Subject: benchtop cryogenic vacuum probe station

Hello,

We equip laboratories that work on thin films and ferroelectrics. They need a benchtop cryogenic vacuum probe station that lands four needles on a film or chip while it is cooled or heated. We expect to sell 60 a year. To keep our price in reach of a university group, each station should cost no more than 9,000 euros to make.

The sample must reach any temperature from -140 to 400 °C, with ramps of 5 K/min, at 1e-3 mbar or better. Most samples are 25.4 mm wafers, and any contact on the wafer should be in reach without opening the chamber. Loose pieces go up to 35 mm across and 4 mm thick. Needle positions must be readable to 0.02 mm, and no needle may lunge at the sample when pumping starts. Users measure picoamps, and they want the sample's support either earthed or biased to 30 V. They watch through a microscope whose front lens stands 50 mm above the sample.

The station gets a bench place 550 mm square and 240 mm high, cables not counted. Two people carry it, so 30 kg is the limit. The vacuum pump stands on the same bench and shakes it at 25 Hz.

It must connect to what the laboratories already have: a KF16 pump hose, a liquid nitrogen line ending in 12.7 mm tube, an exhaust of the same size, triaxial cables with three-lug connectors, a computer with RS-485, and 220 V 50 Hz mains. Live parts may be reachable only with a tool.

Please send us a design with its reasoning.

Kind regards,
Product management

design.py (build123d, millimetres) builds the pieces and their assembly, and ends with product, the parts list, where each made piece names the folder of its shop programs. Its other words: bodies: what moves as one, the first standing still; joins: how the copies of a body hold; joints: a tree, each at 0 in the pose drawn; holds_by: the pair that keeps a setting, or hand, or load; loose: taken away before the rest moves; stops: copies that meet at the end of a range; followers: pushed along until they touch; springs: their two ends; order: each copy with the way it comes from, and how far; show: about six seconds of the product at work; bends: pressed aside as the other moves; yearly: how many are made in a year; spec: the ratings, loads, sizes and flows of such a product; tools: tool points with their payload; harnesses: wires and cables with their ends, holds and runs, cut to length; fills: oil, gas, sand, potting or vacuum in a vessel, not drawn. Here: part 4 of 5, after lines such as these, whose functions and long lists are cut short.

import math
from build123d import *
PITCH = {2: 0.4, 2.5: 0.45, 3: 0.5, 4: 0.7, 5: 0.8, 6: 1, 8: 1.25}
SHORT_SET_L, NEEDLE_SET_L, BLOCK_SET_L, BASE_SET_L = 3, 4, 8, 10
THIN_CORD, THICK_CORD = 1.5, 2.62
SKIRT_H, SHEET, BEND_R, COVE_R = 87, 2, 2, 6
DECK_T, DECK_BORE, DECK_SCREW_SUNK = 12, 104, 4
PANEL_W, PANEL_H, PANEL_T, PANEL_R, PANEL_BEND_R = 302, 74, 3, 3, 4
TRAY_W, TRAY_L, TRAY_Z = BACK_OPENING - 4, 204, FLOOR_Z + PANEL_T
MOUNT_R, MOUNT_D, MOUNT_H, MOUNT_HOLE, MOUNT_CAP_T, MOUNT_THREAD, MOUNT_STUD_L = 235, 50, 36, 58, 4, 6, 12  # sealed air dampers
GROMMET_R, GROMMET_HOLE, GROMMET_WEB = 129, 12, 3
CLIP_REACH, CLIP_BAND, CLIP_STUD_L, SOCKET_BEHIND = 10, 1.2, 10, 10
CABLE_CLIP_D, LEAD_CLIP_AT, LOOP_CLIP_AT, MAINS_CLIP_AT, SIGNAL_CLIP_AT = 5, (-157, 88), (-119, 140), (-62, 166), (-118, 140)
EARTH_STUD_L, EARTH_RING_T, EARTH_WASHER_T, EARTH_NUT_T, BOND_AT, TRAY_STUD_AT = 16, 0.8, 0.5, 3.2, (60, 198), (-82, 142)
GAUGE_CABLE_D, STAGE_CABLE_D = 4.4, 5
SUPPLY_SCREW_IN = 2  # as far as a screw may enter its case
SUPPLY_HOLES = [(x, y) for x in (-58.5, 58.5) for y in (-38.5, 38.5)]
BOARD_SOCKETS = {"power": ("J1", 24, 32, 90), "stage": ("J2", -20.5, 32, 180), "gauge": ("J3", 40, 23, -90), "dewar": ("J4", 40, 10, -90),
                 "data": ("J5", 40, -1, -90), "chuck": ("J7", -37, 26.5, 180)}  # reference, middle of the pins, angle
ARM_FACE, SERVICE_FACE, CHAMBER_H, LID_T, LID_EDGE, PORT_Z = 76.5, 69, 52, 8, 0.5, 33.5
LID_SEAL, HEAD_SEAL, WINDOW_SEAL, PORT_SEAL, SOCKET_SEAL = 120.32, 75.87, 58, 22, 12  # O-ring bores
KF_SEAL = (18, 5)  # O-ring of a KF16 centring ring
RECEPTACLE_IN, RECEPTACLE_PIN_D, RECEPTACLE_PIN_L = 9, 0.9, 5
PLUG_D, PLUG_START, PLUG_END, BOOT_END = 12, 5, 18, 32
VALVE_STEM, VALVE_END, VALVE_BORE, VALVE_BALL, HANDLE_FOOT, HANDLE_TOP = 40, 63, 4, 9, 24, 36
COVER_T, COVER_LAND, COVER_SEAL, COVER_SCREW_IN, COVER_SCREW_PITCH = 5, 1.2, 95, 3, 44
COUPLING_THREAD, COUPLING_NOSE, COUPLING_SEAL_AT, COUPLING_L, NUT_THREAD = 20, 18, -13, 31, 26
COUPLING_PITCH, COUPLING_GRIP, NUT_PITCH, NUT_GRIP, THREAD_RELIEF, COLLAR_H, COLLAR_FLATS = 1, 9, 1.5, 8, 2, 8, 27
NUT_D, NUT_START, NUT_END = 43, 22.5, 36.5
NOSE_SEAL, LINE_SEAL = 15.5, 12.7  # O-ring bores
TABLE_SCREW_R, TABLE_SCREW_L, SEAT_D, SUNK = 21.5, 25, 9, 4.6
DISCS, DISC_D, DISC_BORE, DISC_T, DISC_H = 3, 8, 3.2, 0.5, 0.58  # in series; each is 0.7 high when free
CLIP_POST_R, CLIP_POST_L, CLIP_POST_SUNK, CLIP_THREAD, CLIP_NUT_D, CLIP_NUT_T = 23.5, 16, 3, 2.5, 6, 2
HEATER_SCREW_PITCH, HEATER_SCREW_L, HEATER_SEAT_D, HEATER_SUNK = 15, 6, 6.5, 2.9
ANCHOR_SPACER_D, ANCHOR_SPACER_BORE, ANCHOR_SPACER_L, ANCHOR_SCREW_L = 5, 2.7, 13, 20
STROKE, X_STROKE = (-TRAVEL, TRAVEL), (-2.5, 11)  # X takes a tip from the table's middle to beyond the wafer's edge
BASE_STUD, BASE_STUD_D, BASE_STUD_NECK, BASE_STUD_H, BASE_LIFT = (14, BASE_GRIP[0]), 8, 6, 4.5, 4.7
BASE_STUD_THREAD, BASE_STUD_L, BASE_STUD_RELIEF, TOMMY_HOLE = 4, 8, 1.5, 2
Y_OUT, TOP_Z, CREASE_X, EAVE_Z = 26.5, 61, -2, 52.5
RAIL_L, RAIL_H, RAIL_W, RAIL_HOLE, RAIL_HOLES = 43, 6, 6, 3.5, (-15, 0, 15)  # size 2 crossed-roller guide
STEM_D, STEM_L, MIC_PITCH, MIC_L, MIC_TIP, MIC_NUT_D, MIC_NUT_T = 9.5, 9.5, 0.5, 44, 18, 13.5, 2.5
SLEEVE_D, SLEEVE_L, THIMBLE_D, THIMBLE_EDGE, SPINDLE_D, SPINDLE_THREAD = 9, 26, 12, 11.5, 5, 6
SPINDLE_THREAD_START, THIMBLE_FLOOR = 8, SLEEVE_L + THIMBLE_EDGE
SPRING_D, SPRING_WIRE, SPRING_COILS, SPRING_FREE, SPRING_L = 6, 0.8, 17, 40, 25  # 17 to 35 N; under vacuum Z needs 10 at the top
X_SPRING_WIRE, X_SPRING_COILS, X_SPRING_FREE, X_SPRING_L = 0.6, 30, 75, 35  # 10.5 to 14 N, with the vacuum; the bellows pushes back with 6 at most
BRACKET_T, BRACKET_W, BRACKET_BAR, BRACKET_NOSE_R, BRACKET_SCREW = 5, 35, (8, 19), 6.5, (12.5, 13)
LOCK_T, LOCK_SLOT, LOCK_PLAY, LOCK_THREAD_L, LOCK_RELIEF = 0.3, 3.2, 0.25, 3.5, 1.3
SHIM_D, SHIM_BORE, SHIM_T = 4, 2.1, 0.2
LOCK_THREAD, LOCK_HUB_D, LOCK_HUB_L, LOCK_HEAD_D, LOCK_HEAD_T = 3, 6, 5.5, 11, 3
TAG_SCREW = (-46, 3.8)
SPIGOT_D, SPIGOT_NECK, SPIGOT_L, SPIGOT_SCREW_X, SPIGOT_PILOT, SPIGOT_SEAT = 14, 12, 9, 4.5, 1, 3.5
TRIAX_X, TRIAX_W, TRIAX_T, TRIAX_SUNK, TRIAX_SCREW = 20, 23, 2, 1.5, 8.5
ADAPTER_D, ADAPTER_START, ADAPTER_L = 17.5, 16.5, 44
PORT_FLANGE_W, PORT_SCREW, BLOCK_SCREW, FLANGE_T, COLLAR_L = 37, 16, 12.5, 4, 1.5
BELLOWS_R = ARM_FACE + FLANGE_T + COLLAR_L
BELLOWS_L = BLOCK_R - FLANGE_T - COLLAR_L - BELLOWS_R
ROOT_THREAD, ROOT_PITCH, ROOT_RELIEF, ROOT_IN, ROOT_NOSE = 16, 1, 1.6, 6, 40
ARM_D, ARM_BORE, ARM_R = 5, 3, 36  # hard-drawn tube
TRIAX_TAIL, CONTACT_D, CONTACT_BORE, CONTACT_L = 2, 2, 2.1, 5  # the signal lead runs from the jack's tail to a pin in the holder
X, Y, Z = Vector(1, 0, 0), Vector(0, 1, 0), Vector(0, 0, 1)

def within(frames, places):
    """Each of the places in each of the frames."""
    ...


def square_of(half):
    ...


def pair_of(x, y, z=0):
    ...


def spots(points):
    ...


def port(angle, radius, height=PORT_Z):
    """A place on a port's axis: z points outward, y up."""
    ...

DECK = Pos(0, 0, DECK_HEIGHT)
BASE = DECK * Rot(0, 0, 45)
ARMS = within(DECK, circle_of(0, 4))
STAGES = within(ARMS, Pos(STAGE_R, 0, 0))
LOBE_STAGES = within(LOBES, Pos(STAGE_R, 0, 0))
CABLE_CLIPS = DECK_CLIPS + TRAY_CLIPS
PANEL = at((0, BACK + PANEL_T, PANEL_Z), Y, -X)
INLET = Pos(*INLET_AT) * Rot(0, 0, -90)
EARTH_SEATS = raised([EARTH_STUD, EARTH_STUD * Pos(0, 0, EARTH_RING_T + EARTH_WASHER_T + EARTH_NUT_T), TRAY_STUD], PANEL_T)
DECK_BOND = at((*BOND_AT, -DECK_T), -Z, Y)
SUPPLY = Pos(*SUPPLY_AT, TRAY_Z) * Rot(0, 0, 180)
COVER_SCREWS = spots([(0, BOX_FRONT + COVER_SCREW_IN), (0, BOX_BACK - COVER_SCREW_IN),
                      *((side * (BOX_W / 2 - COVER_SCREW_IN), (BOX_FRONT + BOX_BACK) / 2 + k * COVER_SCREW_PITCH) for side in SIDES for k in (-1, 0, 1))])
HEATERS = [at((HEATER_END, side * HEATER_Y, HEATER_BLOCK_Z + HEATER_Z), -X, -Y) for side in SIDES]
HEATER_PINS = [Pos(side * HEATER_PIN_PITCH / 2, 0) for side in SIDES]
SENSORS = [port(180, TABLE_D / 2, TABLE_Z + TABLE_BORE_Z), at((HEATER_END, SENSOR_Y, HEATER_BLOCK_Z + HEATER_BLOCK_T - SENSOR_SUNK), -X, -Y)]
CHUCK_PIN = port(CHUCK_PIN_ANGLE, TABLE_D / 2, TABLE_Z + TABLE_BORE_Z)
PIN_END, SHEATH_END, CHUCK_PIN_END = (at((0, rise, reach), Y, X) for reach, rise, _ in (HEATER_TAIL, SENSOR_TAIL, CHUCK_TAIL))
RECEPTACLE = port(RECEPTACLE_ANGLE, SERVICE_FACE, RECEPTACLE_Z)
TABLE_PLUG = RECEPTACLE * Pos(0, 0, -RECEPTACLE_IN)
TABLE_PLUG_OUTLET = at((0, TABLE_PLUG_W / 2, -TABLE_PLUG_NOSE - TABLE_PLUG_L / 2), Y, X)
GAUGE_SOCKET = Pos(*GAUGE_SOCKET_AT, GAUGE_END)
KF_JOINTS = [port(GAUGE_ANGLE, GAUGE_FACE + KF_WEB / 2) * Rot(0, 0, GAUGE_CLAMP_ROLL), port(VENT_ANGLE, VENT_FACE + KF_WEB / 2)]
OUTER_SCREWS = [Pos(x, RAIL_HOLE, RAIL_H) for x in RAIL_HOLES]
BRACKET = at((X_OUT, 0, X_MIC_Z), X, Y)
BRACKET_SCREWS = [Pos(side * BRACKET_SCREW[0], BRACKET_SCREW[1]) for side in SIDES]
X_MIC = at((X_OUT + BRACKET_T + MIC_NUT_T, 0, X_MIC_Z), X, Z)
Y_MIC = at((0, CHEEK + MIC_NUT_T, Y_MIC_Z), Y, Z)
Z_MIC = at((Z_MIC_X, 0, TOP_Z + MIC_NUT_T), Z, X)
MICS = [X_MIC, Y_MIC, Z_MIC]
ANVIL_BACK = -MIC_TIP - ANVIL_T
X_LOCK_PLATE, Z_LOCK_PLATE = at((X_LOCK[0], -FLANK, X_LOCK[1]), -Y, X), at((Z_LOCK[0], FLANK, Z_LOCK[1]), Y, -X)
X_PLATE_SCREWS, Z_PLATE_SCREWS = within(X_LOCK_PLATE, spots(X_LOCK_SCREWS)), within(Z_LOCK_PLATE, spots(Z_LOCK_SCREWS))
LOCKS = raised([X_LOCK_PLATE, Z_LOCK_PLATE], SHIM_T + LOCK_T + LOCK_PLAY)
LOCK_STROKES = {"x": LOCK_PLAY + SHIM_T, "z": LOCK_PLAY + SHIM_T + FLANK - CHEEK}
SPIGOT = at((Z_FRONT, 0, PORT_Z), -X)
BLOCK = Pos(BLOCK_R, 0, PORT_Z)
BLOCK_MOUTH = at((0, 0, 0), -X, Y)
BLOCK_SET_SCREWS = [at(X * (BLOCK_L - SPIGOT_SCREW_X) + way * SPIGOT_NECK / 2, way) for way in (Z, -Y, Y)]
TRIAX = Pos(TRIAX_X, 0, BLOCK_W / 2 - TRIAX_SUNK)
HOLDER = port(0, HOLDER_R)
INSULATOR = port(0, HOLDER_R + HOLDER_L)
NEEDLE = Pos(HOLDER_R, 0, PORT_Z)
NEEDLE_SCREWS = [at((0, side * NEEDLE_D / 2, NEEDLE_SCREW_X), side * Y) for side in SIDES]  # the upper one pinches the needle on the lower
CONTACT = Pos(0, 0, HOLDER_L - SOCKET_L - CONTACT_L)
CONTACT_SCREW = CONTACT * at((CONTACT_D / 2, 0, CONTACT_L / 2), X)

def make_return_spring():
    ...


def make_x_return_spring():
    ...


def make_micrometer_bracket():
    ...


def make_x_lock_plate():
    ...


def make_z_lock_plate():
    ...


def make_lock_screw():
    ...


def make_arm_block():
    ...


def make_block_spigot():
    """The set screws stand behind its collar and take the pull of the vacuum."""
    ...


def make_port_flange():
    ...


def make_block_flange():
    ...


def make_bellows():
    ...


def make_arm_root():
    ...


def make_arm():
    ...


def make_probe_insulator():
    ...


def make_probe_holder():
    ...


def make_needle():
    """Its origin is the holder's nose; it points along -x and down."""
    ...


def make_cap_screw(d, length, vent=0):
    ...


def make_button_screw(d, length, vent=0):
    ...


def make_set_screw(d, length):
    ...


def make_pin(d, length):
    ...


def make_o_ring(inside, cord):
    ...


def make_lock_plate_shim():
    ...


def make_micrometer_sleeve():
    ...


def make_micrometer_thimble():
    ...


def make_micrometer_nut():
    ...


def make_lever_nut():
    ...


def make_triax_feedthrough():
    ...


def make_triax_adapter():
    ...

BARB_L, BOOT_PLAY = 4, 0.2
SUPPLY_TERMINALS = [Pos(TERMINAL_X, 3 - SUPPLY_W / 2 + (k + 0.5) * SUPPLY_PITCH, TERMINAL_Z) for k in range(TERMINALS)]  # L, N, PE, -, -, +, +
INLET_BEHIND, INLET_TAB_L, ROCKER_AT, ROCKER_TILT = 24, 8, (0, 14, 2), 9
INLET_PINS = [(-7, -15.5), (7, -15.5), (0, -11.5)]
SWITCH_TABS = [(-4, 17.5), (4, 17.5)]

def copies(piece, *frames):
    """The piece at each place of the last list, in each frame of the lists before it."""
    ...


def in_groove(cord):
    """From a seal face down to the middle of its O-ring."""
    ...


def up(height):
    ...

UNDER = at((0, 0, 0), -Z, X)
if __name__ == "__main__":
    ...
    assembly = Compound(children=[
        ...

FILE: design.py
        *copies(make_x_return_spring(), STAGES, X_MIC, up(ANVIL_BACK - X_SPRING_L)),  # X return spring
        *copies(make_return_spring(), STAGES, [Y_MIC, Z_MIC], up(ANVIL_BACK - SPRING_L)),  # Return spring
        *copies(make_micrometer_sleeve(), STAGES, MICS),  # Micrometer sleeve
        *copies(make_micrometer_thimble(), STAGES, MICS),  # Micrometer thimble
        *copies(make_lever_nut(), STAGES, X_MIC),  # Lever nut
        *copies(make_micrometer_nut(), STAGES, [Y_MIC, Z_MIC]),  # Micrometer nut
        *copies(make_micrometer_bracket(), STAGES, BRACKET),  # Micrometer bracket
        *copies(make_button_screw(3, 10), STAGES, BRACKET, BRACKET_SCREWS, up(BRACKET_T)),  # Bracket screw
        *copies(make_lock_plate_shim(), STAGES, X_PLATE_SCREWS + Z_PLATE_SCREWS),  # Lock plate shim
        *copies(make_x_lock_plate(), STAGES, X_LOCK_PLATE, up(SHIM_T)),  # X lock plate
        *copies(make_z_lock_plate(), STAGES, Z_LOCK_PLATE, up(SHIM_T)),  # Z lock plate
        *copies(make_cap_screw(2, 3), STAGES, X_PLATE_SCREWS + Z_PLATE_SCREWS, up(SHIM_T + LOCK_T)),  # Lock plate screw
        *copies(make_lock_screw(), STAGES, LOCKS),  # Lock screw
        *copies(make_cap_screw(2, 4), STAGES, pair_of(*TAG_SCREW, TOP_Z)),  # Tag screw

        *copies(make_block_spigot(), STAGES, SPIGOT),  # Block spigot
        *copies(make_cap_screw(4, 10), STAGES, SPIGOT, up(SPIGOT_SEAT)),  # Spigot screw
        *copies(make_arm_block(), ARMS, BLOCK),  # Arm block
        *copies(make_set_screw(4, BLOCK_SET_L), ARMS, BLOCK, BLOCK_SET_SCREWS, up(BLOCK_SET_L)),  # Block set screw
        *copies(make_triax_feedthrough(), ARMS, BLOCK * TRIAX),  # Triax feedthrough
        *copies(make_o_ring(SOCKET_SEAL, THIN_CORD), ARMS, BLOCK * TRIAX, in_groove(THIN_CORD)),  # Triax seal
        *copies(make_cap_screw(2, 6), ARMS, BLOCK * TRIAX, square_of(TRIAX_SCREW), up(TRIAX_T)),  # Triax screw
        *copies(make_triax_adapter(), ARMS, BLOCK * TRIAX, up(ADAPTER_START)),  # Triax adapter
        *copies(make_block_flange(), ARMS, BLOCK * BLOCK_MOUTH),  # Block flange
        *copies(make_o_ring(PORT_SEAL, THIN_CORD), ARMS, BLOCK * BLOCK_MOUTH, UNDER, in_groove(THIN_CORD)),  # Block seal
        *copies(make_cap_screw(2.5, 8), ARMS, BLOCK * BLOCK_MOUTH, square_of(BLOCK_SCREW), up(FLANGE_T)),  # Block flange screw
        *copies(make_bellows(), ARMS, port(0, BELLOWS_R)),  # Bellows
        *copies(make_port_flange(), ARMS, port(0, ARM_FACE)),  # Port flange
        *copies(make_o_ring(PORT_SEAL, THIN_CORD), ARMS, port(0, ARM_FACE), UNDER, in_groove(THIN_CORD)),  # Port seal
        *copies(make_cap_screw(2.5, 8), ARMS, port(0, ARM_FACE), square_of(PORT_SCREW), up(FLANGE_T)),  # Port flange screw
        *copies(make_arm_root(), ARMS, BLOCK * BLOCK_MOUTH),  # Arm root
        *copies(make_arm(), ARMS, port(0, ARM_R)),  # Arm
        *copies(make_probe_insulator(), ARMS, INSULATOR),  # Probe insulator
        *copies(make_probe_holder(), ARMS, HOLDER),  # Probe holder
        *copies(make_pin(CONTACT_D, CONTACT_L), ARMS, HOLDER * CONTACT),  # Contact pin
        *copies(make_set_screw(2, SHORT_SET_L), ARMS, HOLDER * CONTACT_SCREW, up(SHORT_SET_L)),  # Contact screw
        *copies(make_needle(), ARMS, NEEDLE),  # Needle
        *copies(make_set_screw(2, NEEDLE_SET_L), ARMS, HOLDER, NEEDLE_SCREWS, up(NEEDLE_SET_L)),  # Needle screw
    ])


# ---------------------------------------------------------------- product
def xyz(vector):
    return [round(v, 4) + 0.0 for v in Vector(vector)]


def point(frame, x=0, y=0, z=0):
    return xyz((frame * Pos(x, y, z)).position)


def way(frame, direction=Z):
    return xyz((frame * Pos(direction)).position - frame.position)


def names(piece, count, first=1):
    return [f"{piece}-{first + k}" for k in range(count)]


def thread(male, d, start, end, pitch=None, place=Pos()):
    return {"male": male, "d": d, "pitch": pitch or PITCH[d], "from": point(place, z=start), "to": point(place, z=end)}


def made(piece, material, finish, **more):
    return {piece: {"folder": piece.lower().replace(" ", "_"), "material": material, "finish": finish, **more}}


def unit(name, material, finish, grams, *threads, **more):
    return {"bought": name, "material": material, "finish": finish, "grams": grams, **({"threads": list(threads)} if threads else {}), **more}


def fastener(name):
    return {"bought": name, "material": STAINLESS, "finish": BRIGHT}


def o_ring(inside, cord, material="rubber FKM"):
    return {"bought": f"ORING {inside}x{cord}", "material": material, "finish": "black rubber"}


ALUMINIUM, STAINLESS, COPPER, SHEET_STEEL = "aluminium 6061-T6", "stainless steel 304", "copper OFHC", "steel DC01"
BRIGHT, BLUE, GREY, BLACK = "stainless", "#62c3f7 paint", "#666668 anodised aluminium", "#4a4a4c anodised aluminium"
GUIDE = "crossed roller slide guide, size 2, rails cut to 43, 45 over the end screws, rail pair with cage"
MICROMETER = "micrometer head 16 mm, 0.01, threaded 9.5 stem, spherical tip"
AIR_MOUNT = "sealed air-cushion damper foot 50 x 36, stud M6 x 12, 4 to 12 kg, 30 N/mm"
VENT_VALVE = "instrument ball valve KF16 to G1/8, 4 mm bore, PTFE seats"
PIRANI = "Pirani vacuum gauge KF16, 35 mm head, 24 V 1 W, 0 to 10 V"
KF_CLAMP = "KF16 clamp, hinged, swing bolt with open wing nut"
POWER_SUPPLY = "enclosed power supply 24 V 150 W, 6.5 A, 159 x 97 x 30"
MAINS_INLET = "IEC C14 power entry module, prewired two-pole switch and T2A fuse, snap-in"
CARTRIDGE = "mineral-insulated cartridge heater for vacuum, 4 x 50, 24 V 50 W, sheath to 750 C, nickel pins 28 long in twin-bore ceramic beads"
GAUGE_PLUG = "M8 screened cable plug, 4 pins, with bend relief"
STAGE_PLUG = "push-pull plug, 12 pins, with bend relief"

PIECES = {
    **made("Deck", ALUMINIUM, GREY, threads=[thread(False, BASE_STUD_THREAD, 0, -DECK_T, place=p) for p in within(LOBE_STAGES, pair_of(*BASE_STUD))]),
    **made("Right skirt", SHEET_STEEL, BLUE),
    **made("Left skirt", SHEET_STEEL, BLUE),
    **made("Skirt lug", SHEET_STEEL, BLUE),
    **made("Front panel", ALUMINIUM, GREY),
    **made("Service panel", "aluminium 5052-H32", BLUE),
    **made("Post", ALUMINIUM, "aluminium"),
    **made("Leg", ALUMINIUM, "aluminium"),
    **made("Floor plate", "mild steel S235", "zinc steel"),
    **made("Mount sleeve", "mild steel S235", "zinc steel"),
    **made("Control board", "FR4", "green plastic"),
    **made("Chamber", STAINLESS, BRIGHT),
    **made("Pump stub", STAINLESS, BRIGHT),
    **made("Gauge stub", STAINLESS, BRIGHT),
    **made("Vent stub", STAINLESS, BRIGHT),
    **made("Lid", STAINLESS, BRIGHT),
    **made("Window", "quartz glass", "clear"),
    **made("Window cushion", "PTFE", "white plastic"),
    **made("Window ring", STAINLESS, BRIGHT),
    **made("Head flange", STAINLESS, BRIGHT),
    **made("Transfer box", STAINLESS, BRIGHT),
    **made("Box cover", STAINLESS, BRIGHT),
    **made("Jacket", STAINLESS, BRIGHT),
    **made("Bayonet", STAINLESS, BRIGHT),
    **made("Bayonet cap", STAINLESS, BRIGHT),
    **made("Jacket head", STAINLESS, BRIGHT, threads=[thread(False, COUPLING_THREAD, -SHEET, -COUPLING_GRIP, COUPLING_PITCH)]),
    **made("Coupling body", STAINLESS, BRIGHT, threads=[thread(True, COUPLING_THREAD, -THREAD_RELIEF, 0.5 - COUPLING_GRIP, COUPLING_PITCH),
                                                        thread(True, NUT_THREAD, COUPLING_L - NUT_GRIP, COUPLING_L, NUT_PITCH)]),
    **made("Coupling nut", "PTFE", "white plastic", threads=[thread(False, NUT_THREAD, 0, COUPLING_L - NUT_START - THREAD_RELIEF, NUT_PITCH)]),
    **made("Supply tube", STAINLESS, BRIGHT),
    **made("Return tube", STAINLESS, BRIGHT),
    **made("Support tube", STAINLESS, BRIGHT),
    **made("Cooling cover", STAINLESS, BRIGHT),
    **made("Cooling block", COPPER, "copper"),
    **made("Radiation shield", STAINLESS, BRIGHT),
    **made("Heater block", COPPER, "nickel"),
    **made("Heater clamp", STAINLESS, BRIGHT),
    **made("Table isolator", "ceramic Al2O3", "white ceramic"),
    **made("Sample table", COPPER, "nickel"),
    **made("Chuck pin", STAINLESS, BRIGHT),
    **made("Lead anchor", "ceramic machinable", "white ceramic"),
    **made("Sample clip", "nickel alloy 625", BRIGHT, flexible=True),
    **made("Sample clip nut", STAINLESS, BRIGHT),
    **made("Stage base", ALUMINIUM, BLACK),
    **made("Base stud", "stainless steel 303", BRIGHT, threads=[thread(True, BASE_STUD_THREAD, -BASE_STUD_RELIEF, -BASE_STUD_L)]),
    **made("X carriage", ALUMINIUM, BLACK),
    **made("Y carriage", ALUMINIUM, BLACK),
    **made("Z carriage", ALUMINIUM, BLACK),
    **made("Anvil", "tool steel O1", "steel"),
    **made("Return spring", "spring steel", "steel"),
    **made("X return spring", "spring steel", "steel"),
    **made("Micrometer bracket", STAINLESS, BRIGHT),
    **made("X lock plate", "stainless spring steel 301", BRIGHT, flexible=True),
    **made("Z lock plate", "stainless spring steel 301", BRIGHT, flexible=True),
    **made("Lock screw", "stainless steel 303", BRIGHT, threads=[thread(True, LOCK_THREAD, -LOCK_RELIEF, -LOCK_THREAD_L)]),
    **made("Block spigot", "stainless steel 303", BRIGHT),
    **made("Arm block", ALUMINIUM, BLACK, threads=[thread(False, ROOT_THREAD, 0, -ROOT_IN - 2, ROOT_PITCH, BLOCK_MOUTH)]),
    **made("Block flange", "stainless steel 316L", BRIGHT),
    **made("Bellows", "stainless steel 316L", "blackened steel"),
    **made("Port flange", "stainless steel 316L", BRIGHT),
    **made("Arm root", STAINLESS, BRIGHT, threads=[thread(True, ROOT_THREAD, -ROOT_RELIEF, -ROOT_IN, ROOT_PITCH)]),
    **made("Arm", STAINLESS, BRIGHT),
    **made("Probe insulator", "ceramic machinable", "white ceramic"),
    **made("Probe holder", COPPER, "gold"),

    "Inner rail": unit(GUIDE, "bearing steel 100Cr6", "blackened steel", 9),
    "Roller cage": unit(GUIDE, "bearing steel 100Cr6", "steel", 0.7),
    "Outer rail": unit(GUIDE, "bearing steel 100Cr6", "blackened steel", 10, *(thread(False, 3, 0, -RAIL_H, place=p) for p in OUTER_SCREWS)),
    "Micrometer sleeve": unit(MICROMETER, "steel", "chrome", 10, thread(True, STEM_D, 0, -STEM_L, MIC_PITCH), thread(False, SPINDLE_THREAD, SLEEVE_L, 16, MIC_PITCH)),
    "Micrometer thimble": unit(MICROMETER, "steel", "chrome", 24, thread(True, SPINDLE_THREAD, THIMBLE_FLOOR, SPINDLE_THREAD_START, MIC_PITCH)),
    "Micrometer nut": unit("round clamp nut M9.5 x 0.5 for a micrometer head", "steel", "chrome", 1.4, thread(False, STEM_D, 0, -MIC_NUT_T, MIC_PITCH)),
    "Lever nut": unit("round clamp nut M9.5 x 0.5 with lever, for a micrometer head", "steel", "chrome", 1.9, thread(False, STEM_D, 0, -MIC_NUT_T, MIC_PITCH)),
    "Lock plate shim": unit("shim washer 2.1 x 4 x 0.2, A2", STAINLESS, BRIGHT, 0.015),
    "Triax feedthrough": unit("hermetic triaxial jack, three lugs, 23 mm flange", STAINLESS, "chrome", 18),
    "Triax adapter": unit("triaxial in-line adapter, three-slot bayonet", "brass", "chrome", 42),
    "Contact pin": unit("gilded crimp contact pin 2 x 5", "beryllium copper", "gold", 0.1),
    "Needle": unit("electro-etched tungsten probe needle 0.5 x 23, tip radius 5 um, bent 60 degrees", "tungsten", "steel", 0.08, flexible=True),
    "Centring ring": unit("KF16 centring ring for an 18 x 5 O-ring, ISO 2861", STAINLESS, BRIGHT, 2.5),
    "KF lower jaw": unit(KF_CLAMP, "aluminium", "aluminium", 22),
    "KF upper jaw": unit(KF_CLAMP, "aluminium", "aluminium", 21),
    "KF wing bolt": unit(KF_CLAMP, STAINLESS, BRIGHT, 16),
    "Gauge tube": unit(PIRANI, STAINLESS, BRIGHT, 45),
    "Gauge head": unit(PIRANI, "aluminium and plastics", "#3c3c3e paint", 75, thread(False, 8, 0, -7, 1, GAUGE_SOCKET)),
    "Gauge plug": unit(GAUGE_PLUG, "brass", "chrome", 14, thread(True, 8, 0, -6, 1)),
    "Gauge boot": unit(GAUGE_PLUG, "TPU", "#a6a6a2 plastic", 1),
    "Vent valve": unit(VENT_VALVE, "stainless steel 316", BRIGHT, 90, thread(False, 9.73, VALVE_END, VALVE_END - 7, 0.907)),
    "Valve ball": unit(VENT_VALVE, "stainless steel 316", BRIGHT, 5),
    "Valve handle": unit(VENT_VALVE, "PA6", "#48484a plastic", 10),
    "Vent filter": unit("sintered bronze breather filter G1/8", "sintered bronze", "gold", 8, thread(True, 9.73, 0, -5.5, 0.907)),
    "Receptacle": unit("hermetic push-pull receptacle, 12 pins, 3 A, gilded flange", STAINLESS, "gold", 16),
    "Table plug": unit("in-vacuum angled plug, 12 crimp sockets, 3 A, to 250 C", "PEEK", "#c8b99a plastic", 2.5),
    "Stage plug": unit(STAGE_PLUG, "brass", "chrome", 12),
    "Plug boot": unit(STAGE_PLUG, "TPU", "black plastic", 1),
    "Grommet": unit("rubber grommet for a 12 mm hole, 5 bore, 3 mm panel", "rubber EPDM", "black rubber", 1),
    "Relief valve": unit("vacuum-tight relief valve M10 x 1 with FKM face seal, opens at 3.5 kPa", "stainless steel 316", BRIGHT, 22, thread(True, 10, 0, -5, 1)),
    "Heater": unit(CARTRIDGE, STAINLESS, BRIGHT, 3),
    "Terminal pin": unit(CARTRIDGE, "nickel", BRIGHT, 0.08),
    "Ceramic bead": unit(CARTRIDGE, "ceramic Al2O3", "white ceramic", 1.2),
    "Heater liner": unit("pure graphite foil 0.2, 46 x 13, wrapped once round", "graphite", "#3a3a3c paint", 0.12),
    "Sensor": unit("Pt100 sensor, bendable mineral-insulated sheath 1.5 x 46, -200 to 600 C at the tip", STAINLESS, BRIGHT, 0.5),
    "Sensor sleeve": unit("alumina tube 2.5 x 1.6 x 22", "ceramic Al2O3", "white ceramic", 0.25),
    "Anchor spacer": unit("round spacer 5 x 2.7 x 13, A2", STAINLESS, BRIGHT, 1.4),
    "Sample": unit("sample wafer 25.4 x 0.5", "crystal silicon", "steel", 0.6, prop=True),
    "Shield screw": unit("vented button head screw M2.5 x 4, A2, silver plated", STAINLESS, BRIGHT, 0.25, thread(True, 2.5, 0, -4)),
    "Table screw": unit("vented button head screw M3 x 25, A4, silver plated", "stainless steel 316", BRIGHT, 1.4, thread(True, 3, 0, -TABLE_SCREW_L)),
    "Heater screw": unit("vented button head screw M3 x 6, A4, silver plated", "stainless steel 316", BRIGHT, 0.5, thread(True, 3, 0, -HEATER_SCREW_L)),
    "Anchor screw": unit("vented button head screw M2.5 x 20, A2, silver plated", STAINLESS, BRIGHT, 0.8, thread(True, 2.5, 0, -ANCHOR_SCREW_L)),
    "Sample clip screw": unit("vented socket cap screw M2.5 x 16, A2, silver plated", STAINLESS, BRIGHT, 0.8, thread(True, CLIP_THREAD, 0, -CLIP_POST_L)),
    "Disc spring": unit("disc spring EN 16983, 8 x 3.2 x 0.5, 0.7 high, alloy 718 to 600 C", "nickel alloy 718", BRIGHT, 0.17),
    "Heater disc spring": unit("disc spring 6 x 3.2 x 0.3, 0.45 high, alloy 718 to 600 C", "nickel alloy 718", BRIGHT, 0.05),
    "Table bush": unit("alumina shoulder washer for M3, flange 8.6 x 1, neck 4.5 x 2", "ceramic Al2O3", "white ceramic", 0.25),
    "Box seal": unit(f"O-ring {COVER_SEAL} x {THIN_CORD}, laid in an oblong groove", "rubber FKM", "black rubber", 1),
    "Air mount": unit(AIR_MOUNT, "rubber NBR", "black rubber", 45),
    "Mount cap": unit(AIR_MOUNT, "steel", "zinc steel", 45, thread(True, MOUNT_THREAD, 0, MOUNT_STUD_L)),
    "Cable clip": unit("nylon P-clip 5 mm, 10 wide, M4, black", "PA6", "black plastic", 0.6, flexible=True),
    "Power supply": unit(POWER_SUPPLY, "aluminium", "aluminium", 480, *(thread(False, 3, 0, SUPPLY_SCREW_IN, place=p) for p in spots(SUPPLY_HOLES))),
    "Terminal cover": unit(POWER_SUPPLY, "PC", "clear", 2),  # hinges up for wiring
    "Mains inlet": unit(MAINS_INLET, "PA6", "black plastic", 27),
    "Mains rocker": unit(MAINS_INLET, "PC", "red plastic", 1.5),
    "Data socket": unit("round panel socket 12 mm, 3 pins, for RS-485", "zinc", "nickel", 6, thread(True, 12, 0, 9.5, 1)),
    "Dewar socket": unit("round panel socket 12 mm, 2 pins, 24 V 1 A", "zinc", "nickel", 6, thread(True, 12, 0, 9.5, 1)),
    "Chuck jack": unit("triaxial bulkhead jack, three lugs, M12 x 1, solder tails", "brass", "chrome", 20, thread(True, 12, 0, 9.5, 1)),
    "Socket nut": unit("panel nut M12 x 1, 14 across flats", "brass", "nickel", 1, thread(False, 12, 0, 2, 1)),
    "Earth washer": unit("serrated lock washer DIN 6798 A4.3", STAINLESS, BRIGHT, 0.1),
    "Cable gland": unit("nylon cable gland M12 x 1.5, 3 to 6 mm", "PA6", "black plastic", 4, thread(True, 12, 0, -8, 1.5)),
    "Gland nut": unit("hex lock nut M12x1.5, 15 across flats, 2.8 high", "brass", "nickel", 2, thread(False, 12, 0, 2.8, 1.5)),

    "Centring seal": o_ring(*KF_SEAL),
    "Lid seal": o_ring(LID_SEAL, THICK_CORD),
    "Head seal": o_ring(HEAD_SEAL, THICK_CORD),
    "Window seal": o_ring(WINDOW_SEAL, THIN_CORD),
    "Port seal": o_ring(PORT_SEAL, THIN_CORD),
    "Block seal": o_ring(PORT_SEAL, THIN_CORD),
    "Triax seal": o_ring(SOCKET_SEAL, THIN_CORD),
    "Receptacle seal": o_ring(SOCKET_SEAL, THIN_CORD),
    "Nose seal": o_ring(NOSE_SEAL, THIN_CORD, "silicone"),
    "Line seal": o_ring(LINE_SEAL, THICK_CORD, "silicone"),
    **{piece: fastener(name) for piece, name in {
        "Lug screw": "ISO4762 M4x8", "Front screw": "ISO10642 M4x12", "Clinch nut": "CLINCH M4", "Panel screw": "ISO7380 M4x10",
        "Deck screw": "ISO4762 M4x16", "Floor screw": "ISO10642 M4x12", "Mount screw": "ISO10642 M6x25", "Clip screw": "ISO7380 M4x8",
        "Clip stud": "STUD M4x10", "Clip nut": "ISO4032 M4", "Board spacer": "STANDOFF M3x10",
        "Supply screw": "ISO10642 M3x5", "Board screw": "ISO7380 M3x6", "Earth stud": "STUD M4x16", "Earth nut": "ISO4032 M4", "Earth screw": "ISO7380 M4x8",
        "Chamber bolt": "ISO4762 M6x20", "Lid dowel": "ISO2338 3x8", "Ring screw": "ISO7380 M3x6", "Receptacle screw": "ISO4762 M2x6",
        "Head bolt": "ISO4762 M4x16", "Box dowel": "ISO2338 3x20", "Cover screw": "ISO4762 M3x10",
        "Base screw": "ISO4762 M3x16", "Base dowel": "ISO2338 3x10", "Base set screw": "ISO4026 M2.5x10",
        "Inner rail screw": "ISO4762 M2x8", "Outer rail screw": "ISO4762 M3x10", "Preload screw": "ISO4026 M2.5x3", "Bracket screw": "ISO7380 M3x10",
        "Lock plate screw": "ISO4762 M2x3", "Tag screw": "ISO4762 M2x4", "Spigot screw": "ISO4762 M4x10", "Block set screw": "ISO4026 M4x8",
        "Triax screw": "ISO4762 M2x6", "Block flange screw": "ISO4762 M2.5x8", "Port flange screw": "ISO4762 M2.5x8",
        "Needle screw": "ISO4026 M2x4", "Contact screw": "ISO4026 M2x3", "Chuck screw": "ISO4026 M2x3"}.items()},
}

# Copies of a piece on one arm, where there are several
PER_ARM = {"Base screw": 2, "Base stud": 2, "Base dowel": 2, "Base set screw": 2, "Inner rail": 6, "Roller cage": 6, "Outer rail": 6,
           "Inner rail screw": 18, "Outer rail screw": 18, "Preload screw": 10, "Anvil": 3, "Return spring": 2, "Micrometer sleeve": 3,
           "Micrometer thimble": 3, "Micrometer nut": 2, "Bracket screw": 2, "Lock plate shim": 4, "Lock plate screw": 4, "Lock screw": 2, "Tag screw": 2,
           "Block set screw": 3, "Triax screw": 4, "Block flange screw": 4, "Port flange screw": 4, "Needle screw": 2}
PRELOAD_SHARE = [slice(0, 4), slice(4, 7), slice(7, 10)]
ARM_NAMES = ["right", "rear", "left", "front"]
AXES, STROKES, SPRING_LENGTHS = "xyz", [X_STROKE, STROKE, STROKE], [X_SPRING_L, SPRING_L, SPRING_L]
TURN, LOCK_TURN = 360 / MIC_PITCH, 360 / PITCH[LOCK_THREAD]  # degrees of a thimble and of a lock screw for one millimetre


def of_arm(arm, *pieces):
    return [copy for piece in pieces for copy in names(piece, PER_ARM.get(piece, 1), arm * PER_ARM.get(piece, 1) + 1)]


def of_slide(arm, axis, *pieces):
    share = lambda piece: PRELOAD_SHARE[axis] if piece == "Preload screw" else slice(axis * PER_ARM[piece] // 3, (axis + 1) * PER_ARM[piece] // 3)
    return [copy for piece in pieces for copy in of_arm(arm, piece)[share(piece)]]


def put(what, direction=None, travel=30, **more):
    step = {"put": [what] if isinstance(what, str) else what, **more}
    return {**step, "from": xyz(direction), "travel": travel} if direction is not None else step


def arm_motion(arm):
    """Bodies, joints, stops, followers and springs of one arm."""
    name, stage = ARM_NAMES[arm], STAGES[arm]
    chain = ["frame", f"{name} x carriage", f"{name} y carriage", f"{name} probe"]
    inner = lambda axis: of_slide(arm, axis, "Inner rail", "Roller cage", "Inner rail screw")
    outer = lambda axis: of_slide(arm, axis, "Outer rail", "Outer rail screw", "Preload screw")
    anvils, coils, plate_screws = of_arm(arm, "Anvil"), of_arm(arm, "X return spring", "Return spring"), of_arm(arm, "Lock plate screw")
    head = lambda axis: [*of_slide(arm, axis, "Micrometer sleeve"), of_arm(arm, "Lever nut", "Micrometer nut")[axis], coils[axis]]
    bodies = {
        chain[1]: of_arm(arm, "X carriage", "Micrometer bracket", "Bracket screw") + outer(0) + head(0) + inner(1) + [anvils[1]],
        chain[2]: of_arm(arm, "Y carriage") + outer(1) + head(1) + inner(2) + head(2),
        chain[3]: of_arm(arm, "Z carriage", "Z lock plate", "Tag screw", "Block spigot", "Spigot screw", "Arm block", "Block set screw", "Triax feedthrough",
                         "Triax seal", "Triax screw", "Triax adapter", "Block flange", "Block seal", "Block flange screw", "Arm root", "Arm", "Probe insulator",
                         "Probe holder", "Contact pin", "Contact screw", "Needle", "Needle screw")
        + outer(2) + of_arm(arm, "Lock plate shim")[2:] + plate_screws[2:] + [anvils[2]]}
    joints, stops, followers, springs = [], [], [], []
    # For each axis: the body and the piece that hold the micrometer, the body with the anvil, and the way in which the spring pushes the slide
    for axis, (holder, carriage, anvil_on, toward) in enumerate(((1, "X carriage", 0, -1), (2, "Y carriage", 1, -1), (2, "Y carriage", 3, 1))):
        mic, slide, thimble = stage * MICS[axis], f"{name} {AXES[axis]}", of_arm(arm, "Micrometer thimble")[axis]
        bodies[f"{slide} thimble"] = [thimble]
        joints += [{"name": slide, "type": "slide", "on": chain[axis], "moves": chain[axis + 1], "at": point(mic, z=-MIC_TIP), "axis": way(mic), "range": list(STROKES[axis])},
                   {"name": f"{slide} micrometer", "type": "screw", "on": chain[holder], "moves": f"{slide} thimble", "at": point(mic), "axis": way(mic),
                    "pitch": MIC_PITCH, "range": sorted(toward * end * TURN for end in STROKES[axis])}]
        stops += [{"joint": slide, "at": end, "between": [*of_arm(arm, carriage), anvils[axis]]} for end in STROKES[axis]]
        followers.append({"joint": slide, "between": [thimble, anvils[axis]][::-toward], "toward": toward})
        springs.append({"copy": coils[axis], "from": [chain[holder], point(mic, z=ANVIL_BACK - SPRING_LENGTHS[axis])], "to": [chain[anvil_on], point(mic, z=ANVIL_BACK)]})
    for axis, on, lock, screw in zip("xz", chain[1:], LOCKS, of_arm(arm, "Lock screw")):
        bodies[f"{name} {axis} lock screw"] = [screw]
        joints.append({"name": f"{name} {axis} lock", "type": "screw", "on": on, "moves": f"{name} {axis} lock screw", "at": point(stage * lock),
                       "axis": way(stage * lock), "pitch": PITCH[LOCK_THREAD], "range": [-LOCK_STROKES[axis] * LOCK_TURN, LOCK_THREAD_L * LOCK_TURN], "comes_out": True})
    springs.append({"copy": f"Bellows-{arm + 1}", "from": ["frame", point(ARMS[arm], BELLOWS_R, 0, PORT_Z)],
                    "to": [chain[3], point(ARMS[arm], BELLOWS_R + BELLOWS_L, 0, PORT_Z)]})
    return {"bodies": bodies, "joints": joints, "stops": stops, "followers": followers, "springs": springs}


MOTION = [arm_motion(arm) for arm in range(4)]


def of_all_arms(key):
    return [item for motion in MOTION for item in motion[key]]


def arm_joins(arm):
    n, anvils = arm + 1, of_arm(arm, "Anvil")
    return [*([anvil, seat, "press"] for anvil, seat in zip(anvils, of_arm(arm, "Stage base", "X carriage", "Z carriage"))),
            *([dowel, "Deck-1", "press"] for dowel in of_arm(arm, "Base dowel")),
            [f"Arm-{n}", f"Arm root-{n}", "glue"],  # vacuum epoxy, which leaves the tube hard
            [f"Probe insulator-{n}", f"Arm-{n}", "glue"], [f"Probe holder-{n}", f"Probe insulator-{n}", "glue"],  # the same, to 200 C
            [f"Bellows-{n}", f"Port flange-{n}", "weld"]]  # micro TIG; its other end is welded likewise to the block flange, which moves


def arm_order(arm):
    """One arm is built on the bench, slid in over the deck, lowered onto its dowels and studs, and screwed down."""
    name, out, side = ARM_NAMES[arm], Vector(way(ARMS[arm], X)), Vector(way(ARMS[arm], Y))
    own = lambda *pieces: of_arm(arm, *pieces)

    def slide(axis, carriage, open_side, preload_side):
        rails = of_slide(arm, axis, "Inner rail", "Roller cage", "Outer rail")
        return [put(rails[0::2], open_side), put(rails[1::2], open_side), put(of_slide(arm, axis, "Inner rail screw"), open_side),
                put(carriage, open_side, 50), put(of_slide(arm, axis, "Outer rail screw"), open_side, 40), put(of_slide(arm, axis, "Preload screw"), preload_side, 10)]

    def micrometer(axis, direction):
        group = f"{name} {AXES[axis]} head"
        return [{"group": group, "steps": [put(of_slide(arm, axis, "Micrometer sleeve", "Micrometer thimble")), put(own("Lever nut", "Micrometer nut")[axis], -direction)]},
                put(f"@{group}", direction)]

    anvils, shims, plate_screws, locks, needle_screws = map(own, ("Anvil", "Lock plate shim", "Lock plate screw", "Lock screw", "Needle screw"))
    springs = own("X return spring", "Return spring")
    return [
        {"group": f"{name} arm", "steps": [
            {"group": f"{name} probe", "steps": [
                {"group": f"{name} tube", "steps": [put(own("Arm root")), put(own("Arm"), -out, 40)]},
                {"group": f"{name} bellows", "steps": [put(own("Port flange")), put(own("Bellows"), out), put(own("Block flange"), out)]},
                put(own("Arm block")), put(f"@{name} tube", -out), put(own("Block seal"), -out, 120), put(f"@{name} bellows", -out, 120),
                put(own("Block flange screw"), -out, 12), put(own("Probe insulator"), -out),
                {"group": f"{name} holder", "steps": [put(own("Probe holder")), put(own("Contact pin"), out), put(own("Contact screw"), side)]},
                put(f"@{name} holder", -out), put(own("Triax seal"), Z), put(own("Triax feedthrough"), Z), put(own("Triax screw"), Z),
                put(needle_screws[0], -Z), put(own("Needle"), -out), put(needle_screws[1], Z)]},
            {"group": f"{name} x slide", "steps": [put(own("X carriage")), put(anvils[1], Z), put(springs[0], out, 50)]},
            {"group": f"{name} y slide", "steps": [put(own("Y carriage")), put(springs[1], side, 50), put(springs[2], Z, 50)]},
            {"group": f"{name} z slide", "steps": [put(own("Z carriage")), put(anvils[2], out), put(own("Tag screw"), Z)]},
            put(own("Stage base")), put(anvils[0], Z),
            # Each spring stands behind its keeper pin until its slide is closed.
            *slide(0, f"@{name} x slide", Z, side), *slide(1, f"@{name} y slide", Z, out), *slide(2, f"@{name} z slide", -out, -side),
            put(own("Block spigot"), -out), put(own("Spigot screw"), -out),
            put(own("Micrometer bracket"), out), put(own("Bracket screw"), out), *micrometer(0, out), *micrometer(1, side), *micrometer(2, Z),
            put(shims[:2], -side), put(own("X lock plate"), -side), put(plate_screws[:2], -side), put(locks[0], -side),
            put(shims[2:], side), put(own("Z lock plate"), side), put(plate_screws[2:], side), put(locks[1], side),
            put(f"@{name} probe", -out, 60), *(put(screw, direction) for screw, direction in zip(own("Block set screw"), (Z, -side, side))),
            put(own("Port seal"), -out, 90)]},
        put(own("Base dowel", "Base stud"), Z), put(f"@{name} arm", path=[[0, 0, BASE_LIFT], xyz(out * 130)]),
        put(own("Base screw"), Z, 70), put(own("Base set screw"), out, 15), put(own("Port flange screw"), out, 12),
        put(own("Triax adapter"), Z, turn={"at": point(ARMS[arm] * BLOCK * TRIAX), "axis": [0, 0, 1], "angle": 60})]


RIGHT, REAR = Vector(way(BASE, X)), Vector(way(BASE, Y))

# The cooler and both lines are brazed upright and leak tested; a second run, with a filler that melts lower, joins them and their tubes.
COLD_HEAD_ORDER = [
    {"group": "cold head", "steps": [
        *({"group": f"line {n}", "steps": [put(f"Jacket head-{n}"), put(f"Bayonet-{n}", -RIGHT), put(f"Bayonet cap-{n}", -RIGHT), put(f"Jacket-{n}", -RIGHT, 170)]}
          for n in (1, 2)),
        put("Transfer box-1"), put("Box dowel-1", Z), put("Head flange-1", Z), put("Support tube-1", Z, 45), put("Cooling cover-1", Z), put("Cooling block-1", Z),
        put(["Supply tube-1", "Return tube-1"], -Z, 90), put("@line 1", RIGHT), put("@line 2", RIGHT)]},
    {"group": "heater block", "steps": [
        put("Heater block-1"), put("Sensor-2", Z), put(names("Heater liner", 2), -Z), put(names("Heater", 2) + names("Terminal pin", 4) + names("Ceramic bead", 2), -RIGHT, 55),
        put("Heater clamp-1", -Z), *(put(names("Heater disc spring", 3 * DISCS)[k::DISCS], Z) for k in range(DISCS)), put(names("Heater screw", 3), Z)]}]

CHAMBER_ORDER = [
    {"group": "chamber", "steps": [put("Chamber-1"), put("Pump stub-1", RIGHT), put("Gauge stub-1", REAR), put("Vent stub-1", -REAR), put(names("Lid dowel", 2), Z)]},
    put("Deck-1"), put("@chamber", Z), put(names("Chamber bolt", 4), -Z), put("Head seal-1", -Z), put("@cold head", -Z, 40), put(names("Head bolt", 4), -Z, 80),
    put("Box seal-1", -Z), put("Box cover-1", -Z), put(names("Cover screw", len(COVER_SCREWS)), -Z), put("Relief valve-1", -RIGHT),
    put("Receptacle seal-1", -RIGHT), put("Receptacle-1", -RIGHT), put(names("Receptacle screw", 4), -RIGHT),
    put("Radiation shield-1", Z, 70), put(names("Shield screw", 3), Z, 70),
    put("@heater block", Z, 55), put("Table isolator-1", Z, 45),
    {"group": "table", "steps": [put("Sample table-1"), put(names("Sample clip screw", 2), -Z), put("Sensor sleeve-1", -RIGHT), put("Sensor-1", -RIGHT),
                                 put("Chuck pin-1", way(BASE * CHUCK_PIN)), put("Chuck screw-1", Z)]},
    put("@table", Z, 45), put(names("Table bush", 4), Z, 45), *(put(names("Disc spring", 4 * DISCS)[k::DISCS], Z, 45) for k in range(DISCS)),
    put(names("Table screw", 4), Z, 65), put(names("Anchor spacer", 2), Z, 45), put("Lead anchor-1", Z, 45), put(names("Anchor screw", 2), Z, 55),
    put("Table plug-1", path=[xyz(RIGHT * (RECEPTACLE_PIN_L + 1)), [0, 0, 35]]), put("Sample-1", Z, 45),
    put(names("Sample clip nut", 4)[0::2], Z, 45), put(names("Sample clip", 2), Z, 45), put(names("Sample clip nut", 4)[1::2], Z, 45)]


def clamp_order(n):
    """The lower jaw is rolled under the flanges, the upper one is shut on it, and the bolt goes into the fork."""
    joint = DECK * KF_JOINTS[n - 1]
    return [put(f"KF lower jaw-{n}", way(joint, Y), 50, turn={"at": point(joint), "axis": way(joint), "angle": 180}),
            put(f"KF upper jaw-{n}", way(joint, Y), 50), put(f"KF wing bolt-{n}", path=[xyz(Vector(way(joint, X)) * 12), [0, 0, 50]])]


FITTINGS_ORDER = [
    *({"group": f"centring ring {n}", "steps": [put(f"Centring ring-{n}"), put(f"Centring seal-{n}", REAR, 10)]} for n in (1, 2)),
    put("@centring ring 1", REAR), put(["Gauge tube-1", "Gauge head-1"], REAR), *clamp_order(1),
    put("@centring ring 2", -REAR), put(["Vent valve-1", "Valve ball-1", "Valve handle-1"], -REAR), *clamp_order(2),
    put("Vent filter-1", -REAR), put("Grommet-1", Z), put(["Stage plug-1", "Plug boot-1"], -RIGHT)]

BASE_ORDER = [
    put(names("Leg", 4), -Z), put(names("Mount screw", 4), Z), put(names("Post", 12), -Z), put(names("Deck screw", 12), Z),
    *(step for arm in range(4) for step in arm_order(arm)),
    {"group": "right skirt", "steps": [put("Right skirt-1"), put(names("Skirt lug", 2), -RIGHT), put(names("Clinch nut", 2, 3), REAR, 10),
                                       put(names("Clinch nut", 2, 5), -REAR, 10)]},
    {"group": "left skirt", "steps": [put("Left skirt-1"), put(names("Skirt lug", 2, 3), RIGHT), put(names("Clinch nut", 2), REAR, 10),
                                      put(names("Clinch nut", 2, 7), -REAR, 10)]},
    put("@right skirt", -Z, 100), put(names("Lug screw", 2), -Z, 10), put("@left skirt", -Z, 100), put(names("Lug screw", 2, 3), -Z, 10),
    *(step for n in (1, 2) for step in ({"group": f"coupling {n}", "steps": [put(f"Coupling body-{n}"), put(f"Nose seal-{n}", -RIGHT, 10)]}, put(f"@coupling {n}", RIGHT))),
    *(step for n in (1, 2) for step in ({"group": f"line nut {n}", "steps": [put(f"Coupling nut-{n}"), put(f"Line seal-{n}", -RIGHT, 15)]}, put(f"@line nut {n}", RIGHT))),
    put("Front panel-1", -REAR, 40), put(names("Front screw", 4), -REAR), put("Earth washer-4", -Z, 15), put("Earth screw-1", -Z, 15),
    put(names("Cable clip", 2), -Z, 15), put(names("Clip screw", 2), -Z, 15)]

# The drawer is wired on the bench behind the base, where the deck's earth lead and the stage lead reach it, and is then pushed in.
CLOSING_ORDER = [
    {"group": "floor", "steps": [put("Floor plate-1"), put(names("Mount sleeve", 4), Z)]},
    put("@floor", -Z, 90), put(names("Floor screw", 12), -Z), *(put([f"Air mount-{n}", f"Mount cap-{n}"], -Z, 50) for n in range(1, 5)),
    {"group": "drawer", "steps": [
        put("Service panel-1"), put("Earth stud-1", REAR), put(["Earth stud-2", *names("Clip stud", 2), *names("Board spacer", 4)], -Z),
        put(["Mains inlet-1", "Mains rocker-1"], REAR, 40), put(["Data socket-1", "Dewar socket-1", "Chuck jack-1"], -REAR), put(names("Socket nut", 3), REAR),
        put("Cable gland-1", REAR), put("Gland nut-1", -REAR), put(["Power supply-1", "Terminal cover-1"], Z, 90), put(names("Supply screw", 4), -Z),
        *(put(f"Earth {piece}-{n}", direction, 15) for n, direction in enumerate((-REAR, -REAR, Z), 1) for piece in ("washer", "nut")),
        put("Control board-1", Z), put(names("Board screw", 4), Z), put(names("Cable clip", 2, 3), Z, 15), put(names("Clip nut", 2), Z, 15)]},
    put("@drawer", REAR, TRAY_L + 5), put(names("Panel screw", 4), REAR), put(["Gauge plug-1", "Gauge boot-1"], REAR),
    {"group": "lid", "steps": [put("Lid-1"), put("Window seal-1", Z), put("Window-1", Z), put("Window cushion-1", Z), put("Window ring-1", Z), put(names("Ring screw", 6), Z)]},
    put("Lid seal-1", Z), put("@lid", Z, 50)]


def wire_end(copy, by, place, out=Z, row=None, **more):
    return {"on": copy, "by": by, "at": point(place), "out": way(place, out), **({"row": way(place, row)} if row else {}), **more}


def board_end(socket, **more):
    return {"board": "Control board-1", "ref": BOARD_SOCKETS[socket][0], **more}


def clip_hold(n):
    place = BASE * CABLE_CLIPS[n - 1]
    return {"by": f"Cable clip-{n}", "at": point(place, z=CABLE_CLIP_D / 2 + CLIP_BAND), "along": way(place, Y)}


def supply_end(terminal):
    return wire_end("Power supply-1", "ring M3.5", BASE * SUPPLY * SUPPLY_TERMINALS[terminal], X, Z)


def inlet_end(tab):
    return wire_end("Mains inlet-1", "spade 4.8", BASE * PANEL * INLET * Pos(*tab, -INLET_BEHIND - INLET_TAB_L), -Z)


def led(*points):
    return [point(BASE, *spot) for spot in points]


def probe_lead(arm):
    """Made up on the bench, with the jack at one end and the pin on the core at the other; the screen is the guard and ends short of the pin."""
    loop = [point(ARMS[arm] * BLOCK, x, 0, z) for x, z in ((ROOT_IN, 0), (27, -6), (33.5, 0), (27, 6))]
    return {"name": f"Probe lead {arm + 1}", "after": f"@{ARM_NAMES[arm]} holder",
            "ends": {"holder": wire_end(f"Probe holder-{arm + 1}", "ferrule", ARMS[arm] * HOLDER * CONTACT * up(CONTACT_L), drawn=f"Contact pin-{arm + 1}"),
                     "jack": wire_end(f"Triax feedthrough-{arm + 1}", "solder", ARMS[arm] * BLOCK * TRIAX * up(-TRIAX_TAIL), -Z)},
            "runs": [["holder", 176, *loop, "jack"]],
            "cables": [{"kind": "polyimide vacuum coax", "d": 1, "from": "holder", "to": "jack", "amps": 0.1}]}


def socket_end(socket, place):
    return wire_end(socket, "solder", BASE * PANEL * Pos(*place, -PANEL_T - SOCKET_BEHIND), -Z, X, pitch=2.7)


def covered(cover, *via):
    return {"via": list(via), "cover": cover}


# Pins of the chamber's receptacle and of the board's socket: net, the lead that it takes inside, and its core outside
STAGE_PINS = [("HEAT1", "terminal 1.1", "red 0.25 mm2", 2.1), ("HEAT2", "terminal 3.1", "pink 0.25 mm2", 2.1), ("LIMIT", "sensor 2.1", "grey 0.08 mm2", 0.002),
              ("FORCE+", "sensor 1.1", "white 0.08 mm2", 0.004), ("SENSE+", "sensor 1.2", "brown 0.08 mm2", 0.001), ("CHUCK", "chuck.1", "orange 0.08 mm2", 0.1),
              ("HEAT-", "terminal 2.1", "blue 0.25 mm2", 2.1), ("HEAT-", "terminal 4.1", "black 0.25 mm2", 2.1), ("GND", "sensor 2.2", "violet 0.08 mm2", 0.002),
              ("FORCE-", "sensor 1.4", "yellow 0.08 mm2", 0.004), ("SENSE-", "sensor 1.3", "green 0.08 mm2", 0.001),
              ("GUARD", None, "clear 0.08 mm2", 0.001)]  # the screen of the chuck's core, which ends at the chamber's wall
EARTH_WIRE = "0.75 mm2 green-yellow"

# 220 V 1.2 A: inlet with T2A fuse and two-pole switch to the supply, sleeved together, clipped, and on closed rings (Mains);
#   earth goes to the stud first, and on to supply and deck; the posts earth the floor, and the tray the supply's minus (Earth bonds, Deck bond).
# 24 V 6.5 A: supply to the board (Power), which feeds and reads
#   two heaters of 2.1 A behind the cut-out relay, the PID switch and 3 A fuses, and two Pt100 on screened pairs (Stage lead, Table wiring),
#   the Pirani gauge, 40 mA and 0 to 10 V (Gauge cable), the dewar's valve, 1 A, and RS-485 (Panel leads).
# The chuck: a triaxial jack takes a bias to 40 V, or a shorting cap that earths the table; core and guard only cross a corner of the board
#   (Panel leads, Stage lead, Table wiring).
# The probes' signals stay apart from all this (Probe lead).
HARNESSES = [
    {"name": "Mains", "after": "Supply screw-4",
     "ends": {"live": inlet_end(SWITCH_TABS[0]), "neutral": inlet_end(SWITCH_TABS[1]), "earth": inlet_end(INLET_PINS[2]),
              "stud": wire_end("Earth stud-1", "ring M4", BASE * EARTH_SEATS[0], X, Z), "L": supply_end(0), "N": supply_end(1)},
     "holds": {"pair": {"at": point(BASE, -88, 158, -40), "along": xyz((-REAR - Z).normalized())}, "clip": clip_hold(3)},
     "runs": [covered("sleeve", "live", 23, "pair"), covered("sleeve", "neutral", 20, "pair"), covered("sleeve", "pair", 70, *led((-90, 156, -70)), "clip"),
              covered("sleeve", "clip", 39, "L"), covered("sleeve", "clip", 37, "N"), ["earth", 95, *led((-60, 164, -46), (-62, 195, -62)), "stud"]],
     "wires": [["L", "live.1", "L.1", "0.75 mm2 brown", 1.2], ["N", "neutral.1", "N.1", "0.75 mm2 blue", 1.2], ["PE", "earth.1", "stud.1", EARTH_WIRE]]},
    {"name": "Earth bonds", "after": "Earth nut-1",
     "ends": {"stud": wire_end("Earth stud-1", "ring M4", BASE * EARTH_SEATS[1], -Y, Z), "supply": supply_end(2),
              "minus": supply_end(3), "tray": wire_end("Earth stud-2", "ring M4", BASE * EARTH_SEATS[2], X, Z)},
     "runs": [["stud", 95, *led((-30, 195, -42), (-36, 165, -46), (-46, 157, -58)), "supply"], ["minus", 46, "tray"]],
     "wires": [["PE", "stud.1", "supply.1", EARTH_WIRE], ["GND>PE", "minus.1", "tray.1", EARTH_WIRE]]},
    {"name": "Deck bond", "after": "Front screw-4",
     "ends": {"deck": wire_end("Deck-1", "ring M4", BASE * DECK_BOND, Y, Z),
              "stud": wire_end("Earth stud-1", "ring M4", BASE * EARTH_SEATS[1] * up(EARTH_RING_T), -X, Z)},
     "runs": [["deck", 260, *led((115, 198, -20), (128, 200, -48), (110, 202, -78), (20, 204, -78)), "stud"]],
     "wires": [["PE", "stud.1", "deck.1", EARTH_WIRE]]},
    {"name": "Power", "after": "Board screw-4",
     "ends": {"minus": supply_end(4), "plus": supply_end(5), "board": board_end("power")},
     "holds": {"fork": {"at": point(BASE, -52, 131, -66), "along": xyz(-RIGHT)}},
     "runs": [covered("sleeve", "minus", 23, "fork"), covered("sleeve", "plus", 22, "fork"), covered("sleeve", "fork", 65, *led((-68, 112, -46)), "board")],
     "wires": [["+24V", "plus.1", "board.1", "AWG18 red", 5.4], ["GND", "minus.1", "board.2", "AWG18 black", 5.4]]},
    {"name": "Stage lead", "after": "Stage plug-1",
     "ends": {"plug": wire_end("Receptacle-1", "push-pull 12", DECK * RECEPTACLE * up(PLUG_END + BARB_L), drawn="Stage plug-1"), "board": board_end("stage", fitted_in_place=True)},
     "holds": {"grommet": {"by": "Grommet-1", "at": point(BASE, -GROMMET_R, 0, -GROMMET_WEB / 2), "along": [0, 0, -1]}, "clip 1": clip_hold(1), "clip 2": clip_hold(2)},
     "runs": [["plug", 60, point(DECK * RECEPTACLE, z=BOOT_END), "grommet", 123, *led((-139, 34, -42)), "clip 1", 76, "clip 2",
               250, *led((-70, 120, -18), (-55, 75, -18), (-80, 38, -20), (-104, 62, -26)), "board"]],
     "cables": [{"kind": "4x0.25+3x2x0.08+1x0.08 black screened PTFE cable, the single core in a screen of its own", "d": STAGE_CABLE_D, "from": "plug", "to": "board",
                 "cores": [[net, str(pin), str(pin), core, amps] for pin, (net, _, core, amps) in enumerate(STAGE_PINS, 1)]}]},
    {"name": "Table wiring", "after": "Anchor screw-2",  # the leads come crimped, pass through the anchor, and are then latched into the plug
     "ends": {**{f"terminal {n}": wire_end(f"Terminal pin-{n}", "weld", BASE * place * PIN_END) for n, place in enumerate(within(HEATERS, HEATER_PINS), 1)},
              "chuck": wire_end("Chuck pin-1", "weld", BASE * CHUCK_PIN * CHUCK_PIN_END),
              **{f"sensor {n}": wire_end(f"Sensor-{n}", "lead", BASE * place * SHEATH_END, row=X, pitch=0.5) for n, place in enumerate(SENSORS, 1)},
              "pins": wire_end("Receptacle-1", "push-pull 12", DECK * TABLE_PLUG * TABLE_PLUG_OUTLET, drawn="Table plug-1", after="Table plug-1", fitted_in_place=True)},
     "holds": {"fork": {"at": point(BASE, -47, 0, 44), "along": xyz(-RIGHT)}},
     "runs": [*([f"terminal {n}", 22, "fork"] for n in range(1, 5)), ["sensor 1", 14, "fork"], ["sensor 2", 23, "fork"], ["chuck", 22, "fork"], ["fork", 12, "pins"]],
     "wires": [[net, lead, f"pins.{pin}", "AWG22 PTFE white" if amps > 1 else "AWG26 PTFE white", amps] for pin, (net, lead, _, amps) in enumerate(STAGE_PINS, 1) if lead]},
